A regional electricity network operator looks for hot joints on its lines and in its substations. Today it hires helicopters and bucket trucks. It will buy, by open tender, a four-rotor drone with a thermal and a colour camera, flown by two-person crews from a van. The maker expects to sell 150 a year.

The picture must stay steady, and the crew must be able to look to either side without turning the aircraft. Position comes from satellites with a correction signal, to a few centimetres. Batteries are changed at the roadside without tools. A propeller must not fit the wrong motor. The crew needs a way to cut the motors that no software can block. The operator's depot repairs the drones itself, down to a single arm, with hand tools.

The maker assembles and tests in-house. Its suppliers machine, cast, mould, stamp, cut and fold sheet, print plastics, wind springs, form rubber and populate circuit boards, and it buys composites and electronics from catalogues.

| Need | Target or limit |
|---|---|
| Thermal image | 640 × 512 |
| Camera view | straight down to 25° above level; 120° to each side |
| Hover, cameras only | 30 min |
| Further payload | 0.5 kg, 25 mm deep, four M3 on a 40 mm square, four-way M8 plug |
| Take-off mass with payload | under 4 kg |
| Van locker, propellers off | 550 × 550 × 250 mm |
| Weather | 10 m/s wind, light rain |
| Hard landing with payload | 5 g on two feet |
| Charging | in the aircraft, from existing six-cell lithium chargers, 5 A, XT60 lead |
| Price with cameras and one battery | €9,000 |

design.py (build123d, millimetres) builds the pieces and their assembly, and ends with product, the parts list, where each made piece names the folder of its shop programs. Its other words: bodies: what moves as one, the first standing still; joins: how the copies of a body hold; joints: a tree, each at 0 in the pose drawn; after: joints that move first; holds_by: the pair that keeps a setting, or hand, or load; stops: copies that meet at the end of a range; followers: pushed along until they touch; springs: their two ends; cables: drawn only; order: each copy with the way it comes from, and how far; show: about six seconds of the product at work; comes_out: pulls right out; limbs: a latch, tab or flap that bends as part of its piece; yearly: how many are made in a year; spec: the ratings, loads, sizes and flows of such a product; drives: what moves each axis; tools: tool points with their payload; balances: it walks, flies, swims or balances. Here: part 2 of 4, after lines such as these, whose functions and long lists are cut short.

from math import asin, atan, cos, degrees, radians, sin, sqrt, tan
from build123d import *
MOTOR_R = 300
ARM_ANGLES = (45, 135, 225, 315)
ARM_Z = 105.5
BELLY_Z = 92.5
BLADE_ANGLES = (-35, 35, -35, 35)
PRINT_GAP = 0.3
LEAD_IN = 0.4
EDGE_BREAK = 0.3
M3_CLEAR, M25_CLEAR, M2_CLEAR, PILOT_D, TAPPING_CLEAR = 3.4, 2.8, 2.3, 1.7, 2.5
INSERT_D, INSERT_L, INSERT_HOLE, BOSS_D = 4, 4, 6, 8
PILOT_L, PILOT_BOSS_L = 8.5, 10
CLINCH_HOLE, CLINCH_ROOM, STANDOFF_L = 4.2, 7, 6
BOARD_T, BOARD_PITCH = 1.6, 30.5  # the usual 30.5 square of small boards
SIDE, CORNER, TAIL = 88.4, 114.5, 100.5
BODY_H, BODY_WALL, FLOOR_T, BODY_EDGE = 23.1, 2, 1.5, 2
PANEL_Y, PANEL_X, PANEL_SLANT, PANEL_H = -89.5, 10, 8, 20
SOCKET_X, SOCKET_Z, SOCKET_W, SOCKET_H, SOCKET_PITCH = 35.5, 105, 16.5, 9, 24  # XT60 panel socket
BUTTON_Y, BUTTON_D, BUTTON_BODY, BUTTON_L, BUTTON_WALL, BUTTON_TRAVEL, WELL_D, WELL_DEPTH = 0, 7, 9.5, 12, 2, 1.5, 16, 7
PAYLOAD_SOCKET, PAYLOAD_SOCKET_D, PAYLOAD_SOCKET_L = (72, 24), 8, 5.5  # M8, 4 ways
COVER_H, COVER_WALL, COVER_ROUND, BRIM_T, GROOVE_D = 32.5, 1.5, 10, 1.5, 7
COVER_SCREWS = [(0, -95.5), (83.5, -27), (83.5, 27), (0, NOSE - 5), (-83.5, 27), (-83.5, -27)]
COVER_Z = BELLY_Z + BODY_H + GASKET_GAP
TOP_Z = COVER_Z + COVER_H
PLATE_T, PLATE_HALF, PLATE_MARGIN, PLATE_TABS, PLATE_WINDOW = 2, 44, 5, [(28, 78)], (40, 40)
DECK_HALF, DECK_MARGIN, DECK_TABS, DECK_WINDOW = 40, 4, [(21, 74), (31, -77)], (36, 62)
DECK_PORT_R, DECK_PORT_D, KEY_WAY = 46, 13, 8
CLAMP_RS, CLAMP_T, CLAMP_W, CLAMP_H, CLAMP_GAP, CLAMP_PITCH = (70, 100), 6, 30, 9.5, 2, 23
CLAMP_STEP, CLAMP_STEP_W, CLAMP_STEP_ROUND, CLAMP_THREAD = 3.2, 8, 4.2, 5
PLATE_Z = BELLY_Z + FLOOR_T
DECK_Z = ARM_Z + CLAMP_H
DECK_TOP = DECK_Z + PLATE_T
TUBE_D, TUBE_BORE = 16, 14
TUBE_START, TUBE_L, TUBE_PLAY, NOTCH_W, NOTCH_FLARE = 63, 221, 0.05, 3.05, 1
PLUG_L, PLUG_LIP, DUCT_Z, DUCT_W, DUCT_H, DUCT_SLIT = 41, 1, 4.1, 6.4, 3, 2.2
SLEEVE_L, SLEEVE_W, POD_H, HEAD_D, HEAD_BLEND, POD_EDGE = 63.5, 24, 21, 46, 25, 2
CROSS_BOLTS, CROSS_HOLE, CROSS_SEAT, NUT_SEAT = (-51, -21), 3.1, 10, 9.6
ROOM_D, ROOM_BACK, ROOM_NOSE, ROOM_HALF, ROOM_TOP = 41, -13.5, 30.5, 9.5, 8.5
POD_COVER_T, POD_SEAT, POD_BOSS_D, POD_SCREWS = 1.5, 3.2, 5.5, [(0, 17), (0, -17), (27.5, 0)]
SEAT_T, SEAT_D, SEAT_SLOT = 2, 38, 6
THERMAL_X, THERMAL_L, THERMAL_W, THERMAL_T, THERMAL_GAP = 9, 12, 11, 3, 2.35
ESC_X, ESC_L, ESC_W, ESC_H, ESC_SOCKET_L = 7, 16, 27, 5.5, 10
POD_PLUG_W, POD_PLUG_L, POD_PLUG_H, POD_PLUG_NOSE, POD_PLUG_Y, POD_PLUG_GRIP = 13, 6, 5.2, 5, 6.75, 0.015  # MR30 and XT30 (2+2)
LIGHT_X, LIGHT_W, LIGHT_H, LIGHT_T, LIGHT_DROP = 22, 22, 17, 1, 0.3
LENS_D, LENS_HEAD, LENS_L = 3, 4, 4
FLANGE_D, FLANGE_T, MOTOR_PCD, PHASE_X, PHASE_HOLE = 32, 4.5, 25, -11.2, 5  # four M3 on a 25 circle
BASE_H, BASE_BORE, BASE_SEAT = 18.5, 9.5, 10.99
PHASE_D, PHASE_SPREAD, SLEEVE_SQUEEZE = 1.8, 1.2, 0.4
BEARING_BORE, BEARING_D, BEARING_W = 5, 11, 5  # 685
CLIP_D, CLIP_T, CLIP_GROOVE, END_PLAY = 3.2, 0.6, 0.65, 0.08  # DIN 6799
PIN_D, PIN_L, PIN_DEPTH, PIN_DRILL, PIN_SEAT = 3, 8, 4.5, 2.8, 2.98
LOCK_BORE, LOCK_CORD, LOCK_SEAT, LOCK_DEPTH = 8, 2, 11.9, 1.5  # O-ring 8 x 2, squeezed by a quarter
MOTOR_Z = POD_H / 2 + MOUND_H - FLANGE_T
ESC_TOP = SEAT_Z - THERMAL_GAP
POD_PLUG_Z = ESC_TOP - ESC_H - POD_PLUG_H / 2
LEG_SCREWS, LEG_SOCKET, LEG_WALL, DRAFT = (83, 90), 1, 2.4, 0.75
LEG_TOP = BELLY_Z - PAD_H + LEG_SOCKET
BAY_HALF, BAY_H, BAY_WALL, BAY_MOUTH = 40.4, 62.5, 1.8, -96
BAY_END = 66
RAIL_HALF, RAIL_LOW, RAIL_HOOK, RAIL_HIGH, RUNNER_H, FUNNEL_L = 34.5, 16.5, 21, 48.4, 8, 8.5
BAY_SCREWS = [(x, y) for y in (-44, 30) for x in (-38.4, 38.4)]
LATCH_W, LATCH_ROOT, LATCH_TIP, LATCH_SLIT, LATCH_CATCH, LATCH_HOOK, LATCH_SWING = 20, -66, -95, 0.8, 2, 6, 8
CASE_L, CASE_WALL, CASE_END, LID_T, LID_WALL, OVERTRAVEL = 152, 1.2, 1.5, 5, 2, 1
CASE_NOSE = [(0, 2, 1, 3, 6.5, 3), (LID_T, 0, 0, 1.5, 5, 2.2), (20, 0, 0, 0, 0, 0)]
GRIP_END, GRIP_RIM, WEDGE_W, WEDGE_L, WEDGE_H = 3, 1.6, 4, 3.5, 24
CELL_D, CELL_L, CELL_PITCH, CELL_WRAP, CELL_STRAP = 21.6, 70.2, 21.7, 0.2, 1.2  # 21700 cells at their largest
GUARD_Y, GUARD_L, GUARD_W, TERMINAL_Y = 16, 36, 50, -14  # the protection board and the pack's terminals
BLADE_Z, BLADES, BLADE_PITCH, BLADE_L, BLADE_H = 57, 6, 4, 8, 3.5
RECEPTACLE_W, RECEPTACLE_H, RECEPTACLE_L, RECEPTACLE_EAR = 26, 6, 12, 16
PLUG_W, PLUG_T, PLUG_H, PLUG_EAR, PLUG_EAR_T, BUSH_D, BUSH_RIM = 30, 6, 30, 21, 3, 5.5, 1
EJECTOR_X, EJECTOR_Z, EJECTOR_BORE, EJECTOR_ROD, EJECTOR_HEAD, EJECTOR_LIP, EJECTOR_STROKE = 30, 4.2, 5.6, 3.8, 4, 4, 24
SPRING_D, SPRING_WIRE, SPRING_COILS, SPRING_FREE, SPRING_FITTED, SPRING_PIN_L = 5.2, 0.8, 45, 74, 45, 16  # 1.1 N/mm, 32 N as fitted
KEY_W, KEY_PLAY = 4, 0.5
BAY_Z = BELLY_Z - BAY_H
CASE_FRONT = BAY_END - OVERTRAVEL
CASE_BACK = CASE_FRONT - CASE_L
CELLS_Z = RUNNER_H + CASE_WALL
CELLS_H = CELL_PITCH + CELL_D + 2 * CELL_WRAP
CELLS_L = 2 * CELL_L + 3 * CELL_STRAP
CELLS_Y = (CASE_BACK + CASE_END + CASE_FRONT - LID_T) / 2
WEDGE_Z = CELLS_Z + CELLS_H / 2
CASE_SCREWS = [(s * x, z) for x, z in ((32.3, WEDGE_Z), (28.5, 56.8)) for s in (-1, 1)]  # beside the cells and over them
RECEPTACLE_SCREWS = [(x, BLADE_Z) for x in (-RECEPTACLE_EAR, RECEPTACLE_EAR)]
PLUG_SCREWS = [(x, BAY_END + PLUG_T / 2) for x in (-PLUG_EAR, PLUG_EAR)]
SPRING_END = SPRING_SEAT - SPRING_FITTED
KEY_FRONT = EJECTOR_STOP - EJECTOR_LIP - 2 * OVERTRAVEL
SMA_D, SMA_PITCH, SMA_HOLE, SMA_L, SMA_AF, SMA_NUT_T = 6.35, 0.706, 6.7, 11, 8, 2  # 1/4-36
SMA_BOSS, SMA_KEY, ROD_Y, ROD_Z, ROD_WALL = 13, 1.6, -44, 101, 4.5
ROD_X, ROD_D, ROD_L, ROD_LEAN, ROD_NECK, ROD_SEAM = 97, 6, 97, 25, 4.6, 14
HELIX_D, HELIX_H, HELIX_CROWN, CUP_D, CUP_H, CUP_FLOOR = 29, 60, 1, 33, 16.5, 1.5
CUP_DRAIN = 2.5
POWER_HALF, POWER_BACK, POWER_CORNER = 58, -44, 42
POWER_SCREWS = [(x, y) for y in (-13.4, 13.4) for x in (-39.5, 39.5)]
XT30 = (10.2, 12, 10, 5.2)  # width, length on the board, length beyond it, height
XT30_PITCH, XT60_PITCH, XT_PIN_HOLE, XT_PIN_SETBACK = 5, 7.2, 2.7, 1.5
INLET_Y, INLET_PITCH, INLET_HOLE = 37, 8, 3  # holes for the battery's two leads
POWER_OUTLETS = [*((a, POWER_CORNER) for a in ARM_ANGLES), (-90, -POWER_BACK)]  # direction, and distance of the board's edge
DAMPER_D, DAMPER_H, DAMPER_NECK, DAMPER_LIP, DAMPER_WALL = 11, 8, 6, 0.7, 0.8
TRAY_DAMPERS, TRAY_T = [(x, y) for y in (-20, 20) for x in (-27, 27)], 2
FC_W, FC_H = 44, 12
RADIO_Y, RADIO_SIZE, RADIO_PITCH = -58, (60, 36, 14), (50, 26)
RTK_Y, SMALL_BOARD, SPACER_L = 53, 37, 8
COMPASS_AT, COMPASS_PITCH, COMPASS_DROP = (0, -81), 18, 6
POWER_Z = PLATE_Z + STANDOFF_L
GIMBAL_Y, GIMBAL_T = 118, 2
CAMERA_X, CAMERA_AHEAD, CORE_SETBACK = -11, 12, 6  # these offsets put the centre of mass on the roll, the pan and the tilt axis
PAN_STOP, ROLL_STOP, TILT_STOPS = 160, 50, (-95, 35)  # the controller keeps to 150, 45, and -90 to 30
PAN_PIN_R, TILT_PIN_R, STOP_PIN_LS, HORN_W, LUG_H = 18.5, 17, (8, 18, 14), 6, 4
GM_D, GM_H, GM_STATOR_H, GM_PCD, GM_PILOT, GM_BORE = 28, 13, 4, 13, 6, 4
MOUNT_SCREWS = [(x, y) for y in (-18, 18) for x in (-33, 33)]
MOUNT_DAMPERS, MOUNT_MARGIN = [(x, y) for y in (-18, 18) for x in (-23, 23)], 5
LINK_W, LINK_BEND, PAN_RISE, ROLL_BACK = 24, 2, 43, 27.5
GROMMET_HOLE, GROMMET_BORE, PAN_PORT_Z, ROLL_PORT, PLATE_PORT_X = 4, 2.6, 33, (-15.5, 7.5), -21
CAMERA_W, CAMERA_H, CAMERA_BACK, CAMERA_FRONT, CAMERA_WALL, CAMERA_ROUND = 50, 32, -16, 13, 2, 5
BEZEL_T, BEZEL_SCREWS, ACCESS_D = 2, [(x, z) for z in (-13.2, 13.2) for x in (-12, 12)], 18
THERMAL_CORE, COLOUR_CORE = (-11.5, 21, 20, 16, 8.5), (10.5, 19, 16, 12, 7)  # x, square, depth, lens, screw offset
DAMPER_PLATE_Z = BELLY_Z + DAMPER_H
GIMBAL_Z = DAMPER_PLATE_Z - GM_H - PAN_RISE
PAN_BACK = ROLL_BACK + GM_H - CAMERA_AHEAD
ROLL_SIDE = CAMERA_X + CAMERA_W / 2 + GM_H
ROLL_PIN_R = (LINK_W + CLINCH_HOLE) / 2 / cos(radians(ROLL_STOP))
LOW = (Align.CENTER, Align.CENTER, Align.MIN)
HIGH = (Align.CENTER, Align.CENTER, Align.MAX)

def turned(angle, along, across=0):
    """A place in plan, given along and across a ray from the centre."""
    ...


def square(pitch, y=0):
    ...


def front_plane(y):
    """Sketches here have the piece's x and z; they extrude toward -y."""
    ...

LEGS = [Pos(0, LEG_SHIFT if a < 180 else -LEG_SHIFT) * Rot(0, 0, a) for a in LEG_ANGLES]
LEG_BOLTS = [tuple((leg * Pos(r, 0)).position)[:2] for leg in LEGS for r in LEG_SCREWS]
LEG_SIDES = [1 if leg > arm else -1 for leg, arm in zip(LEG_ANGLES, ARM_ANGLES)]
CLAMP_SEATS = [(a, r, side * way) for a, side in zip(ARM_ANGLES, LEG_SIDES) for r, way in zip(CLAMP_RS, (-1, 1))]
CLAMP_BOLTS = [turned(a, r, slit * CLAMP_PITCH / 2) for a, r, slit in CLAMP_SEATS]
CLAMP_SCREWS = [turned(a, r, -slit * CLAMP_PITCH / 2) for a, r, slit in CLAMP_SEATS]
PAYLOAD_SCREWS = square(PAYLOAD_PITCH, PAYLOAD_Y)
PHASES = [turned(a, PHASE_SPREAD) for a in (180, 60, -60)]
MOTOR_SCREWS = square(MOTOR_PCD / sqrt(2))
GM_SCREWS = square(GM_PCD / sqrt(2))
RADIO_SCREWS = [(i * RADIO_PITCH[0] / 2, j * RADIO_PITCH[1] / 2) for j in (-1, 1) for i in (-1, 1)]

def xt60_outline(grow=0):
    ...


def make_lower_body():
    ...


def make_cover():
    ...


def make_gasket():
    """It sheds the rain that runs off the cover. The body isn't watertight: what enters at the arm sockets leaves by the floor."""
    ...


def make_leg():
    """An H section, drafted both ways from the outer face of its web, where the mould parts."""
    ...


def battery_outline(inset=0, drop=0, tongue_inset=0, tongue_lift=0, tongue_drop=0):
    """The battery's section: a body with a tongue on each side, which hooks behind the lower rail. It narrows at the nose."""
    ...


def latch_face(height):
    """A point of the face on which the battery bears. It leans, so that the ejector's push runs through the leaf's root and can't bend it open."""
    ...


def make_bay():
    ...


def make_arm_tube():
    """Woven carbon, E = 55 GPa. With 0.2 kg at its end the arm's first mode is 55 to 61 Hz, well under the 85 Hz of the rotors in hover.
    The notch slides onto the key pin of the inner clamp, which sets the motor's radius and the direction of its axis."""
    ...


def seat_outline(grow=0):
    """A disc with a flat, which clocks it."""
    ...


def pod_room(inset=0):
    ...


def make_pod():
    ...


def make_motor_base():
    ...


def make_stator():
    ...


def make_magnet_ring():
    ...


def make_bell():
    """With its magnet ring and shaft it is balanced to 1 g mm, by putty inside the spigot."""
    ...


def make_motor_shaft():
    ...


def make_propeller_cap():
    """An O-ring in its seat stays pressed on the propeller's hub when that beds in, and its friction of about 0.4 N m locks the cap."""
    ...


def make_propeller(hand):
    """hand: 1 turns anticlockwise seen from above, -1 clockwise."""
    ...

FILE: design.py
# Antennas

def make_antenna_cup():
    with BuildPart() as cup:
        Cylinder(CUP_D / 2, CUP_H, align=LOW)
        with Locations((0, 0, CUP_H)):
            CounterBoreHole(SMA_HOLE / 2, (HELIX_D + PRINT_GAP) / 2, CUP_H - CUP_FLOOR)
        chamfer(cup.edges().group_by(Axis.Z)[-1], LEAD_IN)
        # Drain, facing forward
        with Locations(front_plane(CUP_D / 2) * Pos(0, CUP_FLOOR + CUP_DRAIN / 2 + 0.1)):
            Cylinder(CUP_DRAIN / 2, CUP_D - HELIX_D, align=LOW, mode=Mode.SUBTRACT)
    return cup.part


def make_satellite_antenna():
    with BuildPart() as antenna:
        with BuildSketch(Plane.XZ) as section:
            with BuildLine():
                Polyline((0, HELIX_H), (0, 0), (HELIX_D / 2, 0), (HELIX_D / 2, HELIX_H - HELIX_CROWN))
                TangentArc((0, HELIX_H), (HELIX_D / 2, HELIX_H - HELIX_CROWN), tangent=(1, 0))
            make_face()
            fillet(section.vertices().group_by(Axis.X)[-1].sort_by(Axis.Y)[-1], 1.5)
        revolve(axis=Axis.Z)
        Cylinder(5.5, SMA_NUT_T + 0.5, align=LOW, mode=Mode.SUBTRACT)
        Cylinder(SMA_D / 2, SMA_L - COVER_WALL - CUP_FLOOR + 0.6, align=LOW, mode=Mode.SUBTRACT)
    return antenna.part


def make_rod_antenna():
    """Origin at the knuckle; the coupling points to -x."""
    reach = ROD_X - SIDE - SMA_NUT_T
    with BuildPart() as rod:
        Sphere(4, rotation=(90, 0, 0))
        with Locations(Rot(0, -90, 0) * Pos(0, 0, 1)):
            Cylinder(4.2, reach - 1, align=LOW)
        with Locations(Rot(0, -ROD_LEAN, 0)):
            Cylinder(ROD_NECK / 2, ROD_L, align=HIGH)
            # A collar on the knuckle's neck, then a seam, then the sheath
            with Locations((0, 0, -ROD_SEAM)):
                Cylinder(ROD_D / 2, 3, align=LOW)
            with Locations((0, 0, -ROD_L)):
                Cylinder(ROD_D / 2, ROD_L - ROD_SEAM - 1, align=LOW)
        fillet(rod.edges().filter_by(GeomType.CIRCLE).sort_by(Axis.Z)[0], 1)
        with Locations(Rot(0, -90, 0) * Pos(0, 0, reach)):
            Hole(SMA_D / 2, SMA_L - ROD_WALL - SMA_NUT_T + 0.5)
    return rod.part


def plug_slot():
    """The way for the battery's blade plug through plate and floor."""
    with BuildSketch() as slot:
        with Locations((0, BAY_END + (PLUG_T - BLADE_L) / 2)):
            RectangleRounded(PLUG_W + 1.5, PLUG_T + BLADE_L + 1.5, 1)
    return slot.sketch


# Centre frame: the clamps join plate and deck into a box, which carries the arms and the legs

def frame_outline(half, margin, tabs):
    """A square with a lobe under each arm, and tabs (half width, reach) fore and aft."""
    with BuildSketch() as outline:
        Rectangle(2 * half, 2 * half)
        for angle in ARM_ANGLES[:2]:
            RectangleRounded(2 * (CLAMP_RS[1] + margin), CLAMP_PITCH + 2 * margin, margin, rotation=angle)
        for width, reach in tabs:
            with Locations((0, reach / 2)):
                RectangleRounded(2 * width, abs(reach), margin)
    return outline.sketch


def make_lower_plate():
    with BuildPart() as plate:
        with BuildSketch():
            add(frame_outline(PLATE_HALF, PLATE_MARGIN, PLATE_TABS))
            RectangleRounded(*PLATE_WINDOW, 14, mode=Mode.SUBTRACT)
            add(plug_slot(), mode=Mode.SUBTRACT)
            with Locations(CLAMP_BOLTS + PLUG_SCREWS + POWER_SCREWS):
                Circle(CLINCH_HOLE / 2, mode=Mode.SUBTRACT)
            with Locations(CLAMP_SCREWS + LEG_BOLTS + BAY_SCREWS):
                Circle(M3_CLEAR / 2, mode=Mode.SUBTRACT)
        extrude(amount=PLATE_T)
    return plate.part


def make_deck():
    with BuildPart() as deck:
        with BuildSketch():
            add(frame_outline(DECK_HALF, DECK_MARGIN, DECK_TABS))
            RectangleRounded(*DECK_WINDOW, 6, mode=Mode.SUBTRACT)
            with PolarLocations(DECK_PORT_R, 4, ARM_ANGLES[0]):
                Circle(DECK_PORT_D / 2, mode=Mode.SUBTRACT)
            # Each lobe is cut back over the leg's screws and the outer clamp's bolt
            for angle, side in zip(ARM_ANGLES, LEG_SIDES):
                with Locations(Rot(0, 0, angle) * Pos(CLAMP_RS[1], side * (KEY_WAY + CLAMP_H))):
                    RectangleRounded(2 * (CLAMP_RS[1] - LEG_SCREWS[0] + 1), 2 * CLAMP_H, DECK_MARGIN, mode=Mode.SUBTRACT)
            with Locations((0, RTK_Y)):
                Circle(11, mode=Mode.SUBTRACT)
            with Locations(CLAMP_SCREWS + CLAMP_BOLTS[::2] + [(x, RADIO_Y + y) for x, y in RADIO_SCREWS]):
                Circle(M3_CLEAR / 2, mode=Mode.SUBTRACT)
            with Locations(TRAY_DAMPERS):
                Circle(DAMPER_NECK / 2, mode=Mode.SUBTRACT)
            with Locations(square(BOARD_PITCH, RTK_Y)):
                Circle(CLINCH_HOLE / 2, mode=Mode.SUBTRACT)
        extrude(amount=PLATE_T)
    return deck.part


def clamp_outline():
    """The bolt's head lies in a step, under the deck."""
    half, step_x, step_y = CLAMP_W / 2, CLAMP_W / 2 - CLAMP_STEP_W, CLAMP_H - CLAMP_STEP
    with BuildSketch() as outline:
        Polygon((-half, -CLAMP_H), (half, -CLAMP_H), (half, step_y), (step_x, step_y), (step_x - CLAMP_STEP, CLAMP_H), (-half, CLAMP_H), align=None)
        fillet(outline.vertices().sort_by_distance((step_x, step_y))[0], CLAMP_STEP_ROUND)
        chamfer(outline.vertices().filter_by(lambda v: abs(v.X) > half - 1), LEAD_IN)
    return outline.sketch


def make_clamp():
    """A slit ring round the tube's axis, z. Plate and deck are screwed to its solid side, -x; a bolt of its own pinches it, so the deck comes off and the arm stays set."""
    with BuildPart() as clamp:
        extrude(clamp_outline(), CLAMP_T / 2, both=True)
        Hole(TUBE_D / 2)
        chamfer(clamp.edges().filter_by(GeomType.CIRCLE).group_by(SortBy.RADIUS)[-1], LEAD_IN)
        Box(CLAMP_W, CLAMP_GAP, CLAMP_T, align=(Align.MIN, Align.CENTER, Align.CENTER), mode=Mode.SUBTRACT)
        with Locations((CLAMP_PITCH / 2, 0)):
            Cylinder(M3_CLEAR / 2, 2 * CLAMP_H, rotation=(90, 0, 0), mode=Mode.SUBTRACT)
        with Locations([Pos(-CLAMP_PITCH / 2, s * CLAMP_H) * Rot(-s * 90, 0, 0) for s in (-1, 1)]):
            Hole(3 / 2, CLAMP_THREAD)
            Hole(2.5 / 2, CLAMP_THREAD + 1)
        # Seat of the key pin
        with Locations(Pos(-CLAMP_W / 2, 0) * Rot(0, -90, 0)):
            CounterSinkHole(PIN_SEAT / 2, PIN_D / 2 + EDGE_BREAK, CLAMP_W / 2, 90)
    return clamp.part


def make_tube_plug():
    """Its lip lies on the tube's end at z = 0. The cross bolts pass through its solid web; the ready-made loom is pressed through the slits into a duct over them and one under them."""
    tube_end = TUBE_START + TUBE_L - MOTOR_R
    with BuildPart() as plug:
        Cylinder((TUBE_BORE - PRINT_GAP) / 2, PLUG_L, align=LOW)
        Cylinder(TUBE_D / 2 - 0.2, PLUG_LIP, align=HIGH)
        ends = plug.edges().group_by(Axis.Z)
        chamfer(ends[0] + ends[-1], LEAD_IN)
        with BuildSketch(Plane.XY.offset(-PLUG_LIP)):
            with PolarLocations(DUCT_Z, 2):
                SlotOverall(DUCT_W, DUCT_H, rotation=90)
                Rectangle(TUBE_D / 2, DUCT_SLIT, align=(Align.MIN, Align.CENTER))
        extrude(amount=PLUG_LIP + PLUG_L, mode=Mode.SUBTRACT)
        # The lip is cut away where the key pin passes
        with PolarLocations((TUBE_BORE - PRINT_GAP) / 2 - 0.1, 2, 90):
            Box(TUBE_D, NOTCH_W + 2 * NOTCH_FLARE, PLUG_LIP, align=(Align.MIN, Align.CENTER, Align.MAX), mode=Mode.SUBTRACT)
        with Locations([(0, 0, tube_end - x) for x in CROSS_BOLTS]):
            Cylinder(M3_CLEAR / 2, TUBE_D, rotation=(90, 0, 0), mode=Mode.SUBTRACT)
    return plug.part


# In the pod

def make_pod_cover():
    cradle, socket_x = POD_H / 2 + POD_PLUG_Z - POD_PLUG_H / 2, ESC_X + (ESC_L - ESC_SOCKET_L) / 2
    with BuildPart() as cover:
        extrude(pod_room(0.2), POD_COVER_T)
        with Locations(POD_SCREWS):
            Cylinder(3.2, POD_SEAT, align=LOW)
        extrude(pod_room(0.2), POD_SEAT, mode=Mode.INTERSECT)
        with Locations((LIGHT_X + LIGHT_T / 2, 0, POD_COVER_T)):
            Box(LIGHT_T + 2 * PRINT_GAP, LIGHT_W, POD_SEAT, align=LOW, mode=Mode.SUBTRACT)
        with Locations([Pos(x, y) * Rot(180, 0, 0) for x, y in POD_SCREWS]):
            CounterBoreHole(TAPPING_CLEAR / 2, 2.25, POD_SEAT - 1.3, POD_SEAT)
        # Posts that cradle the corners of the speed controller's sockets; vents, which drain the pod too
        with Locations((socket_x, 0)), GridLocations(ESC_SOCKET_L - 1.4, ESC_W - 3.5, 2, 2):
            Cylinder(1.9, cradle + 0.8, align=LOW)
        with Locations((socket_x, 0)), GridLocations(0, ESC_W, 1, 2):
            Cylinder(1.9, cradle + 0.8, align=LOW)
        with Locations((socket_x - ESC_SOCKET_L / 2, 0, cradle)):
            Box(2 * POD_PLUG_L, ESC_W + 0.2, ESC_H, align=LOW, mode=Mode.SUBTRACT)
        with Locations((socket_x, 0, cradle)):
            Box(ESC_SOCKET_L + 0.2, ESC_W + 0.2, ESC_H, align=LOW, mode=Mode.SUBTRACT)
        with BuildSketch():
            with GridLocations(4, 0, 6, 1):
                SlotOverall(16, 2, rotation=90)
        extrude(amount=POD_COVER_T, mode=Mode.SUBTRACT)
    return cover.part


def make_seat_plate():
    """The motor is screwed straight onto it, metal to metal. Its slot passes the motor's plug; its notches pass the pod's bosses and drain the motor's pocket beside the controller."""
    with BuildPart() as plate:
        with BuildSketch():
            add(seat_outline())
            Circle(BASE_BORE / 2, mode=Mode.SUBTRACT)
            Rectangle(SEAT_D, SEAT_SLOT, align=(Align.MAX, Align.CENTER), mode=Mode.SUBTRACT)
            with Locations([(x, 1.2 * y) for x, y in POD_SCREWS[:2]]):
                SlotCenterToCenter(0.4 * POD_SCREWS[0][1], POD_BOSS_D + 2 * PRINT_GAP, rotation=90, mode=Mode.SUBTRACT)
            with Locations(MOTOR_SCREWS):
                Circle(M3_CLEAR / 2, mode=Mode.SUBTRACT)
        extrude(amount=SEAT_T)
    return plate.part


def make_thermal_pad():
    """Self-adhesive on the side of the speed controller."""
    with BuildPart() as pad:
        with BuildSketch():
            RectangleRounded(THERMAL_L, THERMAL_W, 1)
        extrude(amount=THERMAL_T)
    return pad.part


def plug_nose(grow=0):
    """The keyed section that enters a socket of the speed controller."""
    with BuildSketch(Plane.YZ) as nose:
        Rectangle(POD_PLUG_W - 2 + 2 * grow, POD_PLUG_H - 1.6 + 2 * grow)
        chamfer(nose.vertices().group_by(Axis.X)[0], 1)
    return nose.sketch


def make_speed_controller():
    """Its two sockets hang under it and face the tube."""
    mouth = ESC_L / 2 - ESC_SOCKET_L
    with BuildPart() as controller:
        with BuildSketch():
            RectangleRounded(ESC_L, ESC_W, 1)
        extrude(amount=-ESC_H)
        with BuildSketch(Plane.XY.offset(-ESC_H)):
            with Locations((mouth + ESC_SOCKET_L / 2, 0)):
                RectangleRounded(ESC_SOCKET_L, ESC_W, 1)
        extrude(amount=-POD_PLUG_H)
        for s in (-1, 1):
            extrude(Pos(mouth, s * POD_PLUG_Y, POD_PLUG_Z - ESC_TOP) * plug_nose(), POD_PLUG_NOSE, mode=Mode.SUBTRACT)
    return controller.part


def make_pod_plug():
    """Its shoulder meets the socket at x = 0."""
    with BuildPart() as plug:
        Box(POD_PLUG_L, POD_PLUG_W, POD_PLUG_H - 0.2, align=(Align.MAX, Align.CENTER, Align.CENTER))
        chamfer(plug.edges().filter_by(Axis.X), 0.8)
        extrude(plug_nose(POD_PLUG_GRIP), POD_PLUG_NOSE)
    return plug.part


def make_lead_sleeve():
    """It grips the three phase leads and shuts the rain out."""
    with BuildPart() as sleeve:
        Cylinder((PHASE_HOLE + SLEEVE_SQUEEZE) / 2, FLANGE_T, align=LOW)
        with Locations(PHASES):
            Hole(PHASE_D / 2)
    return sleeve.part


def make_light_board():
    """The lamp is on the +z side, at the origin."""
    with BuildPart() as board:
        with Locations((0, ROOM_TOP - LIGHT_H / 2 - LIGHT_DROP)):
            Box(LIGHT_W, LIGHT_H, LIGHT_T, align=LOW)
    return board.part


def make_light_lens():
    with BuildPart() as lens:
        Cylinder(LENS_D / 2, LENS_L, align=HIGH)
        Cylinder(LENS_HEAD / 2, 1, align=LOW)
        fillet(lens.edges().group_by(Axis.Z)[-1], 0.6)
    return lens.part



def battery_nose(rows):
    with BuildPart() as nose:
        for back, *losses in rows:
            with BuildSketch(front_plane(CASE_FRONT - back)):
                add(battery_outline(*losses))
        loft(ruled=True)
    return nose.part


def make_battery_case():
    body, taper, mouth = RAIL_HALF - PRINT_GAP, CASE_NOSE[-1][0], CASE_FRONT - LID_T
    with BuildPart() as case:
        add(battery_nose(CASE_NOSE[1:]))
        extrude(front_plane(CASE_BACK) * battery_outline(), taper - CASE_L)
        with BuildSketch(front_plane(mouth)):
            with Locations((0, CELLS_Z)):
                RectangleRounded(2 * (body - CASE_WALL), BAY_H - 0.5 - CASE_WALL - CELLS_Z, 2, align=(Align.CENTER, Align.MIN))
        extrude(amount=CASE_L - LID_T - CASE_END, mode=Mode.SUBTRACT)
        # The tongues are hollow from outside; finger and thumb pull on the square rear wall of the hollows
        for s in (-1, 1):
            with BuildSketch(Plane.YZ.offset(s * body)):
                with Locations((CASE_BACK + GRIP_END, RAIL_HOOK + GRIP_RIM)):
                    RectangleRounded(CASE_L - taper - GRIP_END, RAIL_HIGH - RAIL_HOOK - 2 * GRIP_RIM - PRINT_GAP, 3, align=Align.MIN)
            extrude(amount=s * (BAY_HALF - body), mode=Mode.SUBTRACT)
        # Key: it refuses the wrong end at the mouth, and the ejector pushes on its front
        with BuildPart() as key:
            with Locations((EJECTOR_X, CASE_BACK, RUNNER_H)):
                Box(KEY_W, KEY_FRONT - CASE_BACK, RUNNER_H - BAY_WALL - KEY_PLAY, align=(Align.CENTER, Align.MIN, Align.MAX))
            chamfer(key.edges().filter_by(Axis.Z).group_by(Axis.Y)[-1], KEY_PLAY)
        # Catch for the latch, and bosses for the lid
        catch_top = RUNNER_H + LATCH_CATCH + KEY_PLAY
        with BuildSketch(Plane.YZ):
            Polygon(latch_face(RUNNER_H), latch_face(catch_top), (CASE_BACK, catch_top), align=None)
        extrude(amount=LATCH_W / 2 + LATCH_SLIT, both=True, mode=Mode.SUBTRACT)
        web = body - CASE_WALL / 2 - CASE_SCREWS[-1][0]
        with Locations([front_plane(mouth) * Pos(s * (CASE_SCREWS[-1][0] + web / 2), CASE_SCREWS[-1][1]) for s in (-1, 1)]):
            Box(web, POD_BOSS_D, PILOT_BOSS_L, align=LOW)
        with Locations([front_plane(mouth) * Pos(x, z) for x, z in CASE_SCREWS]):
            Cylinder(POD_BOSS_D / 2, PILOT_BOSS_L, align=LOW)
            Cylinder(PILOT_D / 2, PILOT_L, align=LOW, mode=Mode.SUBTRACT)
    return case.part


def make_battery_lid():
    """It is the battery's tapered nose, and carries the receptacle."""
    face = front_plane(CASE_FRONT)
    with BuildPart() as lid:
        add(battery_nose(CASE_NOSE[:2]))
        with BuildSketch(front_plane(CASE_FRONT - LID_WALL)):
            with Locations([(s * 16, WEDGE_Z) for s in (-1, 1)]):
                RectangleRounded(23, CELLS_H - 6, 3)
        extrude(amount=LID_T, mode=Mode.SUBTRACT)
        with Locations(face * Pos(0, BLADE_Z)):
            Box(RECEPTACLE_W + PRINT_GAP, RECEPTACLE_H + PRINT_GAP, LID_T, align=LOW, mode=Mode.SUBTRACT)
        with Locations(face * Pos(0, WEDGE_Z)):
            Box(WEDGE_W + PRINT_GAP, WEDGE_H + 2, WEDGE_L + PRINT_GAP, align=LOW, mode=Mode.SUBTRACT)
        for screws, clearance in ((CASE_SCREWS, TAPPING_CLEAR), (RECEPTACLE_SCREWS, M2_CLEAR)):
            with Locations([face * Pos(x, z) * Rot(180, 0, 0) for x, z in screws]):
                CounterBoreHole(clearance / 2, 2.25, LID_WALL, LID_T)
    return lid.part


def make_cell_pack():
    """Twelve cells with their straps and insulators, in shrink wrap."""
    with BuildPart() as pack:
        with BuildSketch(front_plane(CELLS_L / 2) * Pos(0, CELLS_H / 2)):
            with GridLocations(2 * CELL_PITCH, CELL_PITCH, 2, 2):
                Circle(CELL_D / 2 + CELL_WRAP)
            Rectangle(2 * CELL_PITCH, CELLS_H)
        extrude(amount=CELLS_L)
        # The block from which the leads leave
        with Locations((0, TERMINAL_Y - CELLS_Y, CELLS_H)):
            Box(30, 6, 6, align=(Align.CENTER, Align.MAX, Align.MIN))
    return pack.part


def make_protection_board():
    with BuildPart() as board:
        Box(GUARD_W, GUARD_L, 1.5, align=LOW)
        with GridLocations(0, GUARD_L - 6, 1, 2):
            Box(30, 6, 6, align=LOW)
        Box(GUARD_W - 6, GUARD_L - 16, 4.5, align=LOW)
    return board.part


def make_battery_receptacle():
    """Two ways for each pole and two for data. Its ears are screwed behind the lid."""
    with BuildPart() as receptacle:
        Box(RECEPTACLE_W, RECEPTACLE_L, RECEPTACLE_H, align=(Align.CENTER, Align.MAX, Align.CENTER))
        with BuildSketch(front_plane(-LID_T)):
            SlotCenterToCenter(2 * RECEPTACLE_EAR, RECEPTACLE_H - 1)
            with GridLocations(2 * RECEPTACLE_EAR, 0, 2, 1):
                Circle(2 / 2, mode=Mode.SUBTRACT)
        extrude(amount=4)
        with BuildSketch(Plane.XY):
            with GridLocations(BLADE_PITCH, 0, BLADES, 1):
                Rectangle(0.86, 2 * BLADE_L + 1)
                Rectangle(1.6, 1.6, rotation=45)
        extrude(amount=BLADE_H / 2 + KEY_PLAY, both=True, mode=Mode.SUBTRACT)
    return receptacle.part


def make_blade_plug():
    """Its ears sit in rubber bushes: it follows the battery by half a millimetre, and the rails and the wedge bear the loads."""
    ear_z = PLATE_Z + PLATE_T + BUSH_RIM - BAY_Z - BLADE_Z
    with BuildPart() as plug:
        with GridLocations(BLADE_PITCH, 0, BLADES, 1):
            Box(0.8, BLADE_L, BLADE_H, align=(Align.CENTER, Align.MAX, Align.CENTER))
        chamfer(plug.edges().filter_by(Axis.X).group_by(Axis.Y)[0], 0.8)
        with Locations((0, PLUG_T / 2, -4)):
            Box(PLUG_W, PLUG_T, PLUG_H, align=LOW)
        with BuildSketch(Plane.XY.offset(ear_z)):
            with Locations((0, PLUG_T / 2)):
                SlotCenterToCenter(2 * PLUG_EAR, BUSH_D + 3)
                with GridLocations(2 * PLUG_EAR, 0, 2, 1):
                    Circle(BUSH_D / 2, mode=Mode.SUBTRACT)
        extrude(amount=PLUG_EAR_T)
    return plug.part


def make_ejector():
    """It pushes the battery against the latch, or else off its contacts and 15 mm out of the mouth. The spring bears at z = 0, round its tail."""
    with BuildPart() as ejector:
        Cylinder(EJECTOR_BORE / 2 - 0.25, EJECTOR_HEAD, align=LOW)
        Cylinder(EJECTOR_ROD / 2, SPRING_END - KEY_FRONT, align=LOW)
        Cylinder(SPRING_D / 2 - SPRING_WIRE - 0.25, SPRING_FITTED - OVERTRAVEL, align=HIGH)
        ends = ejector.edges().group_by(Axis.Z)
        chamfer(ends[0] + ends[-1], LEAD_IN)
    return ejector.part


def make_ejector_spring():
    return make_sleeve(SPRING_D, SPRING_D - 2 * SPRING_WIRE, 0, SPRING_FITTED)


# Electronics

def power_outline():
    """Four edges face the arms; a wing on each side carries a converter and the small sockets."""
    waist = POWER_CORNER * (sqrt(2) - 1)
    right = [(POWER_CORNER * sqrt(2) + POWER_BACK, POWER_BACK), (POWER_CORNER, -waist), (POWER_HALF, -waist), (POWER_HALF, waist), (POWER_CORNER, waist), (waist, POWER_CORNER)]
    return right + [(-x, y) for x, y in right[::-1]]


def connector_pins():
    """The minus and the plus pin of each XT30 socket."""
    return [[turned(angle, edge - XT30[1] + XT_PIN_SETBACK, s * XT30_PITCH / 2) for s in (1, -1)] for angle, edge in POWER_OUTLETS]


def make_power_board():
    with BuildPart() as board:
        with BuildSketch():
            Polygon(*power_outline(), align=None)
            with Locations(POWER_SCREWS):
                Circle(3.2 / 2, mode=Mode.SUBTRACT)
            with Locations([pin for pair in connector_pins() for pin in pair]):
                Circle(XT_PIN_HOLE / 2, mode=Mode.SUBTRACT)
            with Locations((0, INLET_Y)), GridLocations(INLET_PITCH, 0, 2, 1):
                Circle(INLET_HOLE / 2, mode=Mode.SUBTRACT)
        extrude(amount=BOARD_T)
    return board.part


def make_connector(width, on_board, beyond, height):
    """A right-angle XT socket with its plug in it; the board's edge is at x = 0."""
    with BuildPart() as connector:
        with Locations(((beyond - on_board) / 2, 0)):
            Box(on_board + beyond, width, height, align=LOW)
        chamfer(connector.edges().filter_by(Axis.X).group_by(Axis.Y)[0], height / 4)
        with Locations((beyond / 2, 0, height)), GridLocations(1.6, 0, 3, 1):
            Box(0.7, width, 0.8, mode=Mode.SUBTRACT)
    return connector.part


def make_charge_socket():
    """Female XT60 panel socket, its contacts sunk out of reach; its flange lies behind the panel, at z = 0."""
    with BuildPart() as socket:
        with BuildSketch():
            SlotCenterToCenter(SOCKET_PITCH, SOCKET_H + 2)
            with GridLocations(SOCKET_PITCH, 0, 2, 1):
                Circle(2.5 / 2, mode=Mode.SUBTRACT)
        extrude(amount=-4)
        extrude(Pos(0, 0, -10) * xt60_outline(), 10 + BODY_WALL + 0.4)
        extrude(Pos(0, 0, -5) * xt60_outline(-0.9), 10, mode=Mode.SUBTRACT)
        extrude(Pos(0, 0, -5) * xt60_outline(-1.7), 5 + BODY_WALL)
        with Locations((0, 0, -5)), GridLocations(XT60_PITCH, 0, 2, 1):
            Cylinder(1.75, 10, align=LOW, mode=Mode.SUBTRACT)
    return socket.part

def make_antenna_jack():
    """Right-angle SMA bulkhead jack; its hexagon bears at z = 0."""
    with BuildPart() as jack:
        Cylinder(SMA_D / 2, SMA_L, align=LOW)
        with BuildSketch():
            RegularPolygon(SMA_AF / 2, 6, major_radius=False)
        extrude(amount=-2)
        with Locations((0, 0, -2)):
            Box(6, 6, 5, align=HIGH)
    return jack.part


def make_arming_button():
    with BuildPart() as button:
        Cylinder(BUTTON_D / 2, BUTTON_WALL + 3, align=LOW)
        Cylinder(BUTTON_BODY / 2, BUTTON_L, align=HIGH)
        with Locations((0, 0, BUTTON_WALL + 3)):
            Hole(4.1 / 2, 4 + BUTTON_TRAVEL)
    return button.part


def make_button_plunger():
    with BuildPart() as plunger:
        with Locations((0, 0, BUTTON_WALL - 1)):
            Cylinder(4 / 2, 7, align=LOW)
        fillet(plunger.edges().group_by(Axis.Z)[-1], 0.6)
    return plunger.part


def make_payload_socket():
    """Its shoulder lies on the floor of the body, at z = 0."""
    with BuildPart() as socket:
        Cylinder(PAYLOAD_SOCKET_D / 2 + 1.5, 6, align=LOW)
        Cylinder(PAYLOAD_SOCKET_D / 2, PAYLOAD_SOCKET_L, align=HIGH)
        with Locations((0, 0, -PAYLOAD_SOCKET_L)), PolarLocations(1.7, 4):
            Cylinder(0.5, 5, align=LOW, mode=Mode.SUBTRACT)
    return socket.part


def make_damper():
    """A hollow ball with a neck at each end, which buttons into a plate."""
    neck, middle, plate = DAMPER_NECK / 2, DAMPER_H / 2, DAMPER_H + PLATE_T
    bore = neck - DAMPER_WALL
    with BuildPart() as damper:
        with BuildSketch(Plane.XZ):
            with BuildLine():
                Polyline((neck + 1, DAMPER_H), (neck, DAMPER_H), (neck, plate), (neck + DAMPER_LIP, plate), (neck - 0.2, plate + 1.2), (bore, plate + 1.2), (bore, DAMPER_H - DAMPER_WALL),
                         (neck + 0.6, DAMPER_H - DAMPER_WALL))
                ThreePointArc((neck + 0.6, DAMPER_H - DAMPER_WALL), (DAMPER_D / 2 - DAMPER_WALL, middle), (neck + 0.6, DAMPER_WALL))
                Polyline((neck + 0.6, DAMPER_WALL), (bore, DAMPER_WALL), (bore, -PLATE_T - 1.2), (neck - 0.2, -PLATE_T - 1.2), (neck + DAMPER_LIP, -PLATE_T), (neck, -PLATE_T), (neck, 0), (neck + 1, 0))
                ThreePointArc((neck + 1, 0), (DAMPER_D / 2, middle), (neck + 1, DAMPER_H))
            make_face()
        revolve(axis=Axis.Z)
    return damper.part


def make_controller_tray():
    with BuildPart() as tray:
        with BuildSketch():
            RectangleRounded(FC_W + 2, FC_W + 2, 4)
            with GridLocations(0, 2 * TRAY_DAMPERS[-1][1], 1, 2):
                SlotCenterToCenter(2 * TRAY_DAMPERS[-1][0], DAMPER_D)
            Circle(12, mode=Mode.SUBTRACT)
            with Locations(TRAY_DAMPERS):
                Circle(DAMPER_NECK / 2, mode=Mode.SUBTRACT)
            with Locations(square(BOARD_PITCH)):
                Circle(M3_CLEAR / 2, mode=Mode.SUBTRACT)
        extrude(amount=TRAY_T)
    return tray.part


def make_flight_controller():
    with BuildPart() as controller:
        with BuildSketch():
            RectangleRounded(FC_W, FC_W, 4)
        extrude(amount=FC_H)
        chamfer(controller.edges().group_by(Axis.Z)[-1], 1)
        with Locations(square(BOARD_PITCH)):
            Cylinder(3 / 2, 5, align=LOW, mode=Mode.SUBTRACT)
    return controller.part


def make_radio():
    length, width, height = RADIO_SIZE
    with BuildPart() as radio:
        with BuildSketch():
            RectangleRounded(length, width, 2)
        extrude(amount=height)
        with Locations((0, 0, height)), GridLocations(4, 0, 13, 1):
            Box(2.4, width, 3, align=HIGH, mode=Mode.SUBTRACT)
        with Locations(RADIO_SCREWS):
            Cylinder(3 / 2, 5.5, align=LOW, mode=Mode.SUBTRACT)
    return radio.part


def make_small_board(can_h):
    """A bought board on the 30.5 square, with its shield can."""
    with BuildPart() as board:
        with BuildSketch():
            RectangleRounded(SMALL_BOARD, SMALL_BOARD, 3)
            with Locations(square(BOARD_PITCH)):
                Circle(3.2 / 2, mode=Mode.SUBTRACT)
        extrude(amount=BOARD_T)
        Box(23, 23, BOARD_T + can_h, align=LOW)
    return board.part


def make_compass():
    with BuildPart() as compass:
        with BuildSketch():
            RectangleRounded(COMPASS_PITCH + 7, 16, 2)
            with GridLocations(COMPASS_PITCH, 0, 2, 1):
                Circle(TAPPING_CLEAR / 2, mode=Mode.SUBTRACT)
        extrude(amount=-BOARD_T)
        Box(9, 16, BOARD_T + 3, align=HIGH)
    return compass.part


# Gimbal and camera

def motor_holes():
    with BuildSketch() as holes:
        Circle(GM_PILOT / 2 + 0.1)
        with Locations(GM_SCREWS):
            Circle(M2_CLEAR / 2)
    return holes.sketch


def make_mount_plate():
    """The pan arm's pin circles in its opening, and stops on either flank of the tongue."""
    tongue = 2 * PAN_PIN_R * sin(radians(PAN_STOP)) - CLINCH_HOLE
    with BuildPart() as plate:
        with BuildSketch():
            RectangleRounded(2 * (MOUNT_SCREWS[-1][0] + MOUNT_MARGIN), 2 * (MOUNT_SCREWS[-1][1] + MOUNT_MARGIN + 3), MOUNT_MARGIN)
            Circle(PAN_PIN_R + CLINCH_HOLE / 2 + 1.4, mode=Mode.SUBTRACT)
            with Locations((0, GM_D / 2 + 2)):
                Rectangle(tongue, MOUNT_MARGIN + 3, align=(Align.CENTER, Align.MIN))
            with Locations(MOUNT_SCREWS):
                Circle(M3_CLEAR / 2, mode=Mode.SUBTRACT)
            with Locations(MOUNT_DAMPERS):
                Circle(DAMPER_NECK / 2, mode=Mode.SUBTRACT)
        extrude(amount=GIMBAL_T)
    return plate.part


def make_damper_plate():
    with BuildPart() as plate:
        with BuildSketch():
            RectangleRounded(*(2 * (v + MOUNT_MARGIN) for v in MOUNT_DAMPERS[-1]), MOUNT_MARGIN)
            add(motor_holes(), mode=Mode.SUBTRACT)
            with Locations(MOUNT_DAMPERS):
                Circle(DAMPER_NECK / 2, mode=Mode.SUBTRACT)
            with Locations(square(BOARD_PITCH)):
                Circle(CLINCH_HOLE / 2, mode=Mode.SUBTRACT)
            with Locations((PLATE_PORT_X, 0)):
                Circle(GROMMET_HOLE / 2, mode=Mode.SUBTRACT)
        extrude(amount=GIMBAL_T)
    return plate.part


def bent_link(plane, back, rise):
    """An L of sheet with round ends, its corner at (-back, rise) of the plane, inside. Each leg has a motor's holes where it crosses an axis of the plane."""
    half = LINK_W / 2
    with BuildPart() as link:
        with BuildSketch(plane):
            with BuildLine():
                FilletPolyline((0, rise), (-back, rise), (-back, 0), radius=LINK_BEND)
                FilletPolyline((0, rise + GIMBAL_T), (-back - GIMBAL_T, rise + GIMBAL_T), (-back - GIMBAL_T, 0), radius=LINK_BEND + GIMBAL_T)
                Line((0, rise), (0, rise + GIMBAL_T))
                Line((-back, 0), (-back - GIMBAL_T, 0))
            make_face()
        extrude(amount=half, both=True)
        for end in (plane * Pos(0, rise) * Rot(-90, 0, 0), plane * Pos(-back, 0) * Rot(0, -90, 0)):
            with Locations(end):
                Cylinder(half, GIMBAL_T, align=LOW)
            extrude(end * motor_holes(), GIMBAL_T, mode=Mode.SUBTRACT)
    return link.part


def make_pan_arm():
    with BuildPart() as arm:
        add(bent_link(Plane.YZ, PAN_BACK, PAN_RISE - GIMBAL_T))
        with Locations(front_plane(-PAN_BACK) * Pos(0, PAN_PORT_Z)):
            Cylinder(GROMMET_HOLE / 2, GIMBAL_T, align=LOW, mode=Mode.SUBTRACT)
        # Seats of the pan and the roll stop pin
        with Locations(Pos(0, -PAN_PIN_R, PAN_RISE - GIMBAL_T), front_plane(-PAN_BACK) * Pos(0, ROLL_PIN_R)):
            Cylinder(CLINCH_HOLE / 2, GIMBAL_T, align=LOW, mode=Mode.SUBTRACT)
    return arm.part


def roll_horn():
    """The roll stop pin meets this horn one way, and the arm's own upper edge the other way."""
    with BuildSketch() as horn:
        with Locations(Rot(0, 0, 90 + ROLL_STOP) * Pos(LINK_W / 4, (CLINCH_HOLE + HORN_W) / 2)):
            RectangleRounded(ROLL_PIN_R + 3 - LINK_W / 4, HORN_W, 2, align=(Align.MIN, Align.CENTER))
    return horn.sketch


def make_roll_arm():
    with BuildPart() as arm:
        add(bent_link(Plane.YX, ROLL_BACK - GIMBAL_T, ROLL_SIDE))
        extrude(front_plane(GIMBAL_T - ROLL_BACK) * roll_horn(), GIMBAL_T)
        extrude(front_plane(GIMBAL_T - ROLL_BACK) * motor_holes(), GIMBAL_T, mode=Mode.SUBTRACT)
        # Seat of the tilt stop pin
        with Locations(Plane.YZ.offset(ROLL_SIDE) * Pos(-TILT_PIN_R, 0)):
            Cylinder(CLINCH_HOLE / 2, GIMBAL_T, align=LOW, mode=Mode.SUBTRACT)
        with Locations(Plane.YZ.offset(ROLL_SIDE) * Pos(*ROLL_PORT)):
            Cylinder(GROMMET_HOLE / 2, GIMBAL_T, align=LOW, mode=Mode.SUBTRACT)
    return arm.part


def make_gimbal_stator():
    with BuildPart() as stator:
        Cylinder(GM_D / 2, GM_STATOR_H, align=LOW)
        chamfer(stator.edges().group_by(Axis.Z)[0], 0.5)
        Cylinder(GM_PILOT / 2, GIMBAL_T, align=HIGH)
        Cylinder(5, GM_H - 4, align=LOW)
        Hole(GM_BORE / 2)
        with Locations(GM_SCREWS):
            Cylinder(2 / 2, 3.6, align=LOW, mode=Mode.SUBTRACT)
    return stator.part


def make_gimbal_rotor():
    with BuildPart() as rotor:
        with Locations((0, 0, GM_H)):
            Cylinder(GM_D / 2, GM_H - GM_STATOR_H - 0.3, align=HIGH)
            chamfer(rotor.edges().group_by(Axis.Z)[-1], 0.8)
            Cylinder(GM_PILOT / 2, GIMBAL_T, align=LOW)
            with Locations(GM_SCREWS):
                Cylinder(2 / 2, 3.6, align=HIGH, mode=Mode.SUBTRACT)
        Cylinder(5.03, GM_H - 3.97, align=LOW, mode=Mode.SUBTRACT)
        Hole(GM_BORE / 2)
    return rotor.part


def core_screws(x, reach):
    return [(x + s * reach, s * reach) for s in (-1, 1)]


CORE_SCREWS = [place for x, *_, reach in (THERMAL_CORE, COLOUR_CORE) for place in core_screws(x, reach)]


def make_camera_housing():
    depth = CAMERA_FRONT - CAMERA_BACK
    with BuildPart() as housing:
        with BuildSketch(front_plane(CAMERA_FRONT)):
            RectangleRounded(CAMERA_W, CAMERA_H, CAMERA_ROUND)
        extrude(amount=depth)
        fillet(housing.edges().group_by(Axis.Y)[0], CAMERA_ROUND - 1)
        with BuildSketch(front_plane(CAMERA_FRONT)):
            RectangleRounded(CAMERA_W - 2 * CAMERA_WALL, CAMERA_H - 2 * CAMERA_WALL, CAMERA_ROUND - CAMERA_WALL)
        extrude(amount=depth - CAMERA_WALL, mode=Mode.SUBTRACT)
        with Locations([front_plane(CAMERA_FRONT) * Pos(x, z) for x, z in BEZEL_SCREWS]):
            Cylinder(2.5, PILOT_BOSS_L, align=LOW)
            Cylinder(PILOT_D / 2, PILOT_L, align=LOW, mode=Mode.SUBTRACT)
        # Two lugs, which meet the tilt stop pin
        touch = 2 * degrees(asin(CLINCH_HOLE / 2 / TILT_PIN_R))
        with BuildSketch(Plane.YZ.offset(CAMERA_W / 2 + LUG_H)):
            with Locations([turned(180 - stop + s * touch, TILT_PIN_R) for stop, s in zip(TILT_STOPS, (1, -1))]):
                Circle(CLINCH_HOLE / 2)
        extrude(amount=-LUG_H - 2 * CAMERA_ROUND)
        extrude(Plane.YZ.offset(CAMERA_W / 2) * motor_holes(), -CAMERA_WALL, mode=Mode.SUBTRACT)
        # Way for the screwdriver
        with Locations(Plane.YZ.offset(-CAMERA_W / 2)):
            Cylinder(ACCESS_D / 2, CAMERA_WALL, align=LOW, mode=Mode.SUBTRACT)
    return housing.part


def make_camera_bezel():
    with BuildPart() as bezel:
        with BuildSketch(front_plane(CAMERA_FRONT)):
            RectangleRounded(CAMERA_W, CAMERA_H, CAMERA_ROUND)
        extrude(amount=-BEZEL_T)
        chamfer(bezel.edges().group_by(Axis.Y)[-1], 0.5)
        with Locations([front_plane(CAMERA_FRONT) * Pos(x, z) for x, z in CORE_SCREWS]):
            Cylinder(2.4, CORE_SETBACK, align=LOW)
        with BuildSketch(front_plane(CAMERA_FRONT + BEZEL_T)):
            for x, _, _, lens, _ in (THERMAL_CORE, COLOUR_CORE):
                with Locations((x, 0)):
                    Circle((lens + PRINT_GAP) / 2)
            with Locations(CORE_SCREWS):
                Circle(M2_CLEAR / 2)
            with Locations(BEZEL_SCREWS):
                Circle(TAPPING_CLEAR / 2)
        extrude(amount=BEZEL_T + CORE_SETBACK, mode=Mode.SUBTRACT)
    return bezel.part


def make_camera_cap():
    """A rubber blanking plug; it pulls out to free the tilt motor's screws."""
    with BuildPart() as cap:
        Cylinder(ACCESS_D / 2 + 1.5, 1.2, align=LOW)
        Cylinder(ACCESS_D / 2, CAMERA_WALL, align=HIGH)
        with Locations((0, 0, -CAMERA_WALL)):
            Cylinder(ACCESS_D / 2 + 0.6, 0.8, align=HIGH)
        ends = cap.edges().group_by(Axis.Z)
        chamfer(ends[0] + ends[-1], LEAD_IN)
    return cap.part


def make_core(size, depth, lens, reach):
    """A camera module; its front lies at y = 0."""
    with BuildPart() as core:
        Box(size, depth, size, align=(Align.CENTER, Align.MAX, Align.CENTER))
        with Locations(Rot(-90, 0, 0)):
            Cylinder(lens / 2, BEZEL_T + CORE_SETBACK, align=LOW)
            with Locations((0, 0, BEZEL_T + CORE_SETBACK)):
                Cone(lens / 2 - 2.5, lens / 2 - 1, 1.5, align=HIGH, mode=Mode.SUBTRACT)
        with Locations([front_plane(0) * Pos(x, z) for x, z in core_screws(0, reach)]):
            Cylinder(2 / 2, 5, align=LOW, mode=Mode.SUBTRACT)
    return core.part


# Standard parts

def make_cap_screw(length):  # ISO 4762 M3
    with BuildPart() as screw:
        Cylinder(5.5 / 2, 3, align=LOW)
        Cylinder(3 / 2, length, align=HIGH)
        with BuildSketch(Plane.XY.offset(3)):
            RegularPolygon(2.5 / 2, 6, major_radius=False)
        extrude(amount=-1.6, mode=Mode.SUBTRACT)
    return screw.part


def make_button_screw(length, d=3, head=5.7, height=1.65, key=2):  # ISO 7380
    with BuildPart() as screw:
        with BuildSketch(Plane.XZ):
            with BuildLine():
                Polyline((0.24 * head, height), (0, height), (0, -length), (d / 2, -length), (d / 2, 0), (head / 2, 0), (head / 2, 0.25))
                RadiusArc((head / 2, 0.25), (0.24 * head, height), -0.6 * head)
            make_face()
        revolve(axis=Axis.Z)
        with BuildSketch(Plane.XY.offset(height)):
            RegularPolygon(key / 2, 6, major_radius=False)
        extrude(amount=-1, mode=Mode.SUBTRACT)
    return screw.part


def make_pan_screw(d, length, head, height, point=0):  # ISO 7045, or with a point ISO 7049
    with BuildPart() as screw:
        Cylinder(head / 2, height, align=LOW)
        fillet(screw.edges().group_by(Axis.Z)[-1], 0.8)
        Cylinder(d / 2, length - point, align=HIGH)
        if point:
            with Locations((0, 0, -length)):
                Cone(0.2, d / 2, point, align=LOW)
        with Locations((0, 0, height)), PolarLocations(0, 2, angular_range=180):
            Box(2, 0.5, 0.9, align=HIGH, mode=Mode.SUBTRACT)
    return screw.part


def make_nut(d, flats, height):
    with BuildPart() as nut:
        with BuildSketch():
            RegularPolygon(flats / 2, 6, major_radius=False)
            Circle(d / 2, mode=Mode.SUBTRACT)
        extrude(amount=height)
    return nut.part


def make_sleeve(d, bore, bottom, top):
    """Inserts, standoffs and plain sleeves."""
    with BuildPart() as sleeve:
        with BuildSketch(Plane.XY.offset(bottom)):
            Circle(d / 2)
            Circle(bore / 2, mode=Mode.SUBTRACT)
        extrude(amount=top - bottom)
    return sleeve.part


def make_bearing_ring(d, bore):
    with BuildPart() as ring:
        add(make_sleeve(d, bore, 0, BEARING_W))
        chamfer(ring.edges().filter_by(GeomType.CIRCLE), EDGE_BREAK)
    return ring.part


def make_grommet(hole, bore, wall, rim):
    with BuildPart() as grommet:
        Cylinder(hole / 2 + 0.8, wall + 2 * rim)
        fillet(grommet.edges().filter_by(GeomType.CIRCLE), 0.5)
        add(make_sleeve(2 * hole, hole, -wall / 2, wall / 2), mode=Mode.SUBTRACT)
        Hole(bore / 2)
    return grommet.part


def make_spacer():
    with BuildPart() as spacer:
        add(make_nut(3, 5, SPACER_L))
        Cylinder(3 / 2, SPACER_L - 5.5, align=LOW)
        Cylinder(3 / 2, 5, align=HIGH)
    return spacer.part


def make_lock_ring():
    with BuildPart() as ring:
        Torus((LOCK_BORE + LOCK_CORD) / 2, LOCK_CORD / 2)
    return ring.part


def make_clinch_nut():
    with BuildPart() as nut:
        Cylinder(6.3 / 2, 1.5, align=LOW)
        Cylinder(CLINCH_HOLE / 2, 0.9, align=HIGH)
        Hole(3 / 2)
    return nut.part


def make_shaft_clip():  # DIN 6799, open toward +x
    with BuildPart() as clip:
        with BuildSketch():
            Circle(7 / 2)
            Circle(CLIP_D / 2, mode=Mode.SUBTRACT)
            Rectangle(7, 2.7, align=(Align.MIN, Align.CENTER), mode=Mode.SUBTRACT)
        extrude(amount=CLIP_T)
    return clip.part


def make_drive_pin(length=PIN_L):  # ISO 2338
    with BuildPart() as pin:
        Cylinder(PIN_D / 2, length, align=LOW)
        chamfer(pin.edges().filter_by(GeomType.CIRCLE), 0.3)
    return pin.part


# Places
FLIP = Rot(180, 0, 0)
HANDS = (-1, 1, -1, 1)
ARMS = [Rot(0, 0, a) * Pos(0, 0, ARM_Z) for a in ARM_ANGLES]
CLAMPS = [Rot(0, 0, a) * Pos(r, 0, ARM_Z) * Location(Plane.YZ) * Rot(0, 90 - 90 * slit, 0) for a, r, slit in CLAMP_SEATS]
PODS = [arm * Pos(MOTOR_R, 0) for arm in ARMS]
MOTORS = [pod * Pos(0, 0, MOTOR_Z) for pod in PODS]
ROTORS = [motor * Rot(0, 0, blade - arm) for motor, arm, blade in zip(MOTORS, ARM_ANGLES, BLADE_ANGLES)]
BEARING_ZS = (0, BASE_H - BEARING_W)
POD_PLUG_X = ESC_X + ESC_L / 2 - ESC_SOCKET_L
LIGHT = Pos(LIGHT_X, 0) * Location(Plane.YZ)
BATTERY = Pos(0, 0, BAY_Z)
EJECTOR = BATTERY * Pos(EJECTOR_X, SPRING_END, EJECTOR_Z) * Rot(90, 0, 0)
PANEL = Location(front_plane(PANEL_Y)) * Pos(SOCKET_X, SOCKET_Z)
JACKS = [Pos(s * (SIDE - ROD_WALL), ROD_Y, ROD_Z) * Rot(0, s * 90, 0) for s in (-1, 1)] + [Pos(0, 0, TOP_Z - COVER_WALL)]
CONNECTORS = [Rot(0, 0, a) * Pos(r, 0, POWER_Z + BOARD_T) for a, r in POWER_OUTLETS]
BUTTON, SWITCH = (Pos(s * (SIDE - WELL_DEPTH - BUTTON_WALL), BUTTON_Y, ARM_Z) * Rot(0, s * 90, 0) for s in (-1, 1))
BUSH_Z = PLATE_Z + PLATE_T + BUSH_RIM + PLUG_EAR_T / 2
RTK_Z = DECK_Z + STANDOFF_L
COMPASS_Z = TOP_Z - COVER_WALL - COMPASS_DROP
GIMBAL_BOARD_Z = DAMPER_PLATE_Z + STANDOFF_L
PROCESSOR_Z = GIMBAL_BOARD_Z + BOARD_T + SPACER_L
GIMBAL = Pos(0, GIMBAL_Y, GIMBAL_Z)
ROLL = GIMBAL * Pos(0, CAMERA_AHEAD)
CAMERA = ROLL * Pos(CAMERA_X, 0)
GIMBAL_MOTORS = [GIMBAL * Pos(0, 0, PAN_RISE + GM_H) * FLIP, GIMBAL * Pos(0, -PAN_BACK) * Rot(-90, 0, 0), ROLL * Pos(ROLL_SIDE, 0) * Rot(0, -90, 0)]
STOP_PINS = [GIMBAL * Pos(0, -PAN_PIN_R, PAN_RISE - GIMBAL_T), GIMBAL_MOTORS[1] * Pos(0, -ROLL_PIN_R, -GIMBAL_T), GIMBAL_MOTORS[2] * Pos(0, -TILT_PIN_R, -GIMBAL_T)]
STANDOFFS = [Pos(x, y, z) for places, z in ((POWER_SCREWS, PLATE_Z), (square(BOARD_PITCH, RTK_Y), DECK_Z), (square(BOARD_PITCH, GIMBAL_Y), DAMPER_PLATE_Z)) for x, y in places]
BOARD_TOPS = [place * Pos(0, 0, STANDOFF_L + BOARD_T) for place in STANDOFFS]
GROMMETS = [Pos(PLATE_PORT_X, GIMBAL_Y, DAMPER_PLATE_Z + GIMBAL_T / 2), GIMBAL * Pos(0, -PAN_BACK - GIMBAL_T / 2, PAN_PORT_Z) * Rot(90, 0, 0),
            ROLL * Pos(ROLL_SIDE + GIMBAL_T / 2, *ROLL_PORT) * Rot(0, 90, 0)]
BEZEL_FACE = CAMERA * Location(front_plane(CAMERA_FRONT + BEZEL_T))

if __name__ == "__main__":
    m3 = {length: make_button_screw(length) for length in (6, 8, 10, 22)}
    m2 = {length: make_pan_screw(2, length, 4, 1.6) for length in (5, 6, 12)}
    m25, clamp_bolt = make_button_screw(6, 2.5, 4.7, 1.4, 1.5), make_cap_screw(20)
    tapping, long_tapping = (make_pan_screw(2.2, length, 4.2, 1.8, 1.7) for length in (6.5, 9.5))
    insert, standoff, clinch_nut, spacer = make_sleeve(INSERT_D, 3, -INSERT_L, 0), make_sleeve(CLINCH_HOLE, 3, 0, STANDOFF_L), make_clinch_nut(), make_spacer()
    nut, jack_nut, button_nut, jack = make_nut(3, 5.5, 2.4), make_nut(SMA_D, SMA_AF, SMA_NUT_T), make_nut(BUTTON_D, 10, 2), make_antenna_jack()
    inner_ring, outer_ring = make_bearing_ring(6.9, BEARING_BORE), make_bearing_ring(BEARING_D, 7.3)
    leg, clamp, tube, tube_plug, rod, damper = make_leg(), make_clamp(), make_arm_tube(), make_tube_plug(), make_rod_antenna(), make_damper()
    pod, pod_cover, seat_plate, thermal_pad, esc, pod_plug = make_pod(), make_pod_cover(), make_seat_plate(), make_thermal_pad(), make_speed_controller(), make_pod_plug()
    light_board, lens, base, stator, ring, bell = make_light_board(), make_light_lens(), make_motor_base(), make_stator(), make_magnet_ring(), make_bell()
    shaft, clip, pin, cap, clockwise, anticlockwise = make_motor_shaft(), make_shaft_clip(), make_drive_pin(), make_propeller_cap(), make_propeller(-1), make_propeller(1)
    xt30, button, plunger, gimbal_stator, gimbal_rotor = make_connector(*XT30), make_arming_button(), make_button_plunger(), make_gimbal_stator(), make_gimbal_rotor()
    grommet, bush = make_grommet(GROMMET_HOLE, GROMMET_BORE, GIMBAL_T, 0.8), make_grommet(BUSH_D, 3.1, PLUG_EAR_T, BUSH_RIM)
    lead_sleeve, lock_ring, stop_pins = make_lead_sleeve(), make_lock_ring(), [make_sleeve(CLINCH_HOLE, 3, 0, length) for length in STOP_PIN_LS]
    assembly = Compound(children=[
        Pos(0, 0, BELLY_Z) * make_lower_body(),  # Lower body-1
        Pos(0, 0, BELLY_Z + BODY_H) * make_gasket(),  # Gasket-1
        Pos(0, 0, COVER_Z) * make_cover(),  # Cover-1
        *[Pos(x, y, BELLY_Z + BODY_H) * insert for x, y in COVER_SCREWS],  # Cover insert
        *[Pos(x, y, COVER_Z + BRIM_T) * m3[8] for x, y in COVER_SCREWS],  # Cover screw
        Pos(0, 0, PLATE_Z) * make_lower_plate(),  # Lower plate-1
        Pos(0, 0, DECK_Z) * make_deck(),  # Deck-1
        *[Pos(x, y, PLATE_Z) * FLIP * clinch_nut for x, y in CLAMP_BOLTS + PLUG_SCREWS],  # Clinch nut
        *[place * standoff for place in STANDOFFS],  # Standoff
        *[place * Pos(0, 0, 0 if k < 8 else SPACER_L + BOARD_T) * m3[6] for k, place in enumerate(BOARD_TOPS)],  # Board screw
        *[place * clamp for place in CLAMPS],  # Clamp
        *[place * Pos(-CLAMP_W / 2, 0) * Rot(0, 90, 0) * pin for place in CLAMPS[::2]],  # Key pin
        *[Pos(x, y, DECK_Z - CLAMP_STEP) * clamp_bolt for x, y in CLAMP_BOLTS],  # Clamp bolt
        *[Pos(x, y, PLATE_Z) * FLIP * m3[6] for x, y in CLAMP_SCREWS],  # Clamp screw
        *[Pos(x, y, DECK_TOP) * m3[6] for x, y in CLAMP_SCREWS],  # Deck screw
        *[place * leg for place in LEGS],  # Leg
        *[Pos(x, y, LEG_TOP) * insert for x, y in LEG_BOLTS],  # Leg insert
        *[Pos(x, y, PLATE_Z + PLATE_T) * m3[10] for x, y in LEG_BOLTS],  # Leg screw
        BATTERY * make_bay(),  # Bay-1
        *[Pos(x, y, BELLY_Z) * insert for x, y in BAY_SCREWS],  # Bay insert
        *[Pos(x, y, PLATE_Z + PLATE_T) * m3[8] for x, y in BAY_SCREWS],  # Bay screw
        *[BATTERY * Pos(x, y) * FLIP * insert for x, y in PAYLOAD_SCREWS],  # Payload insert
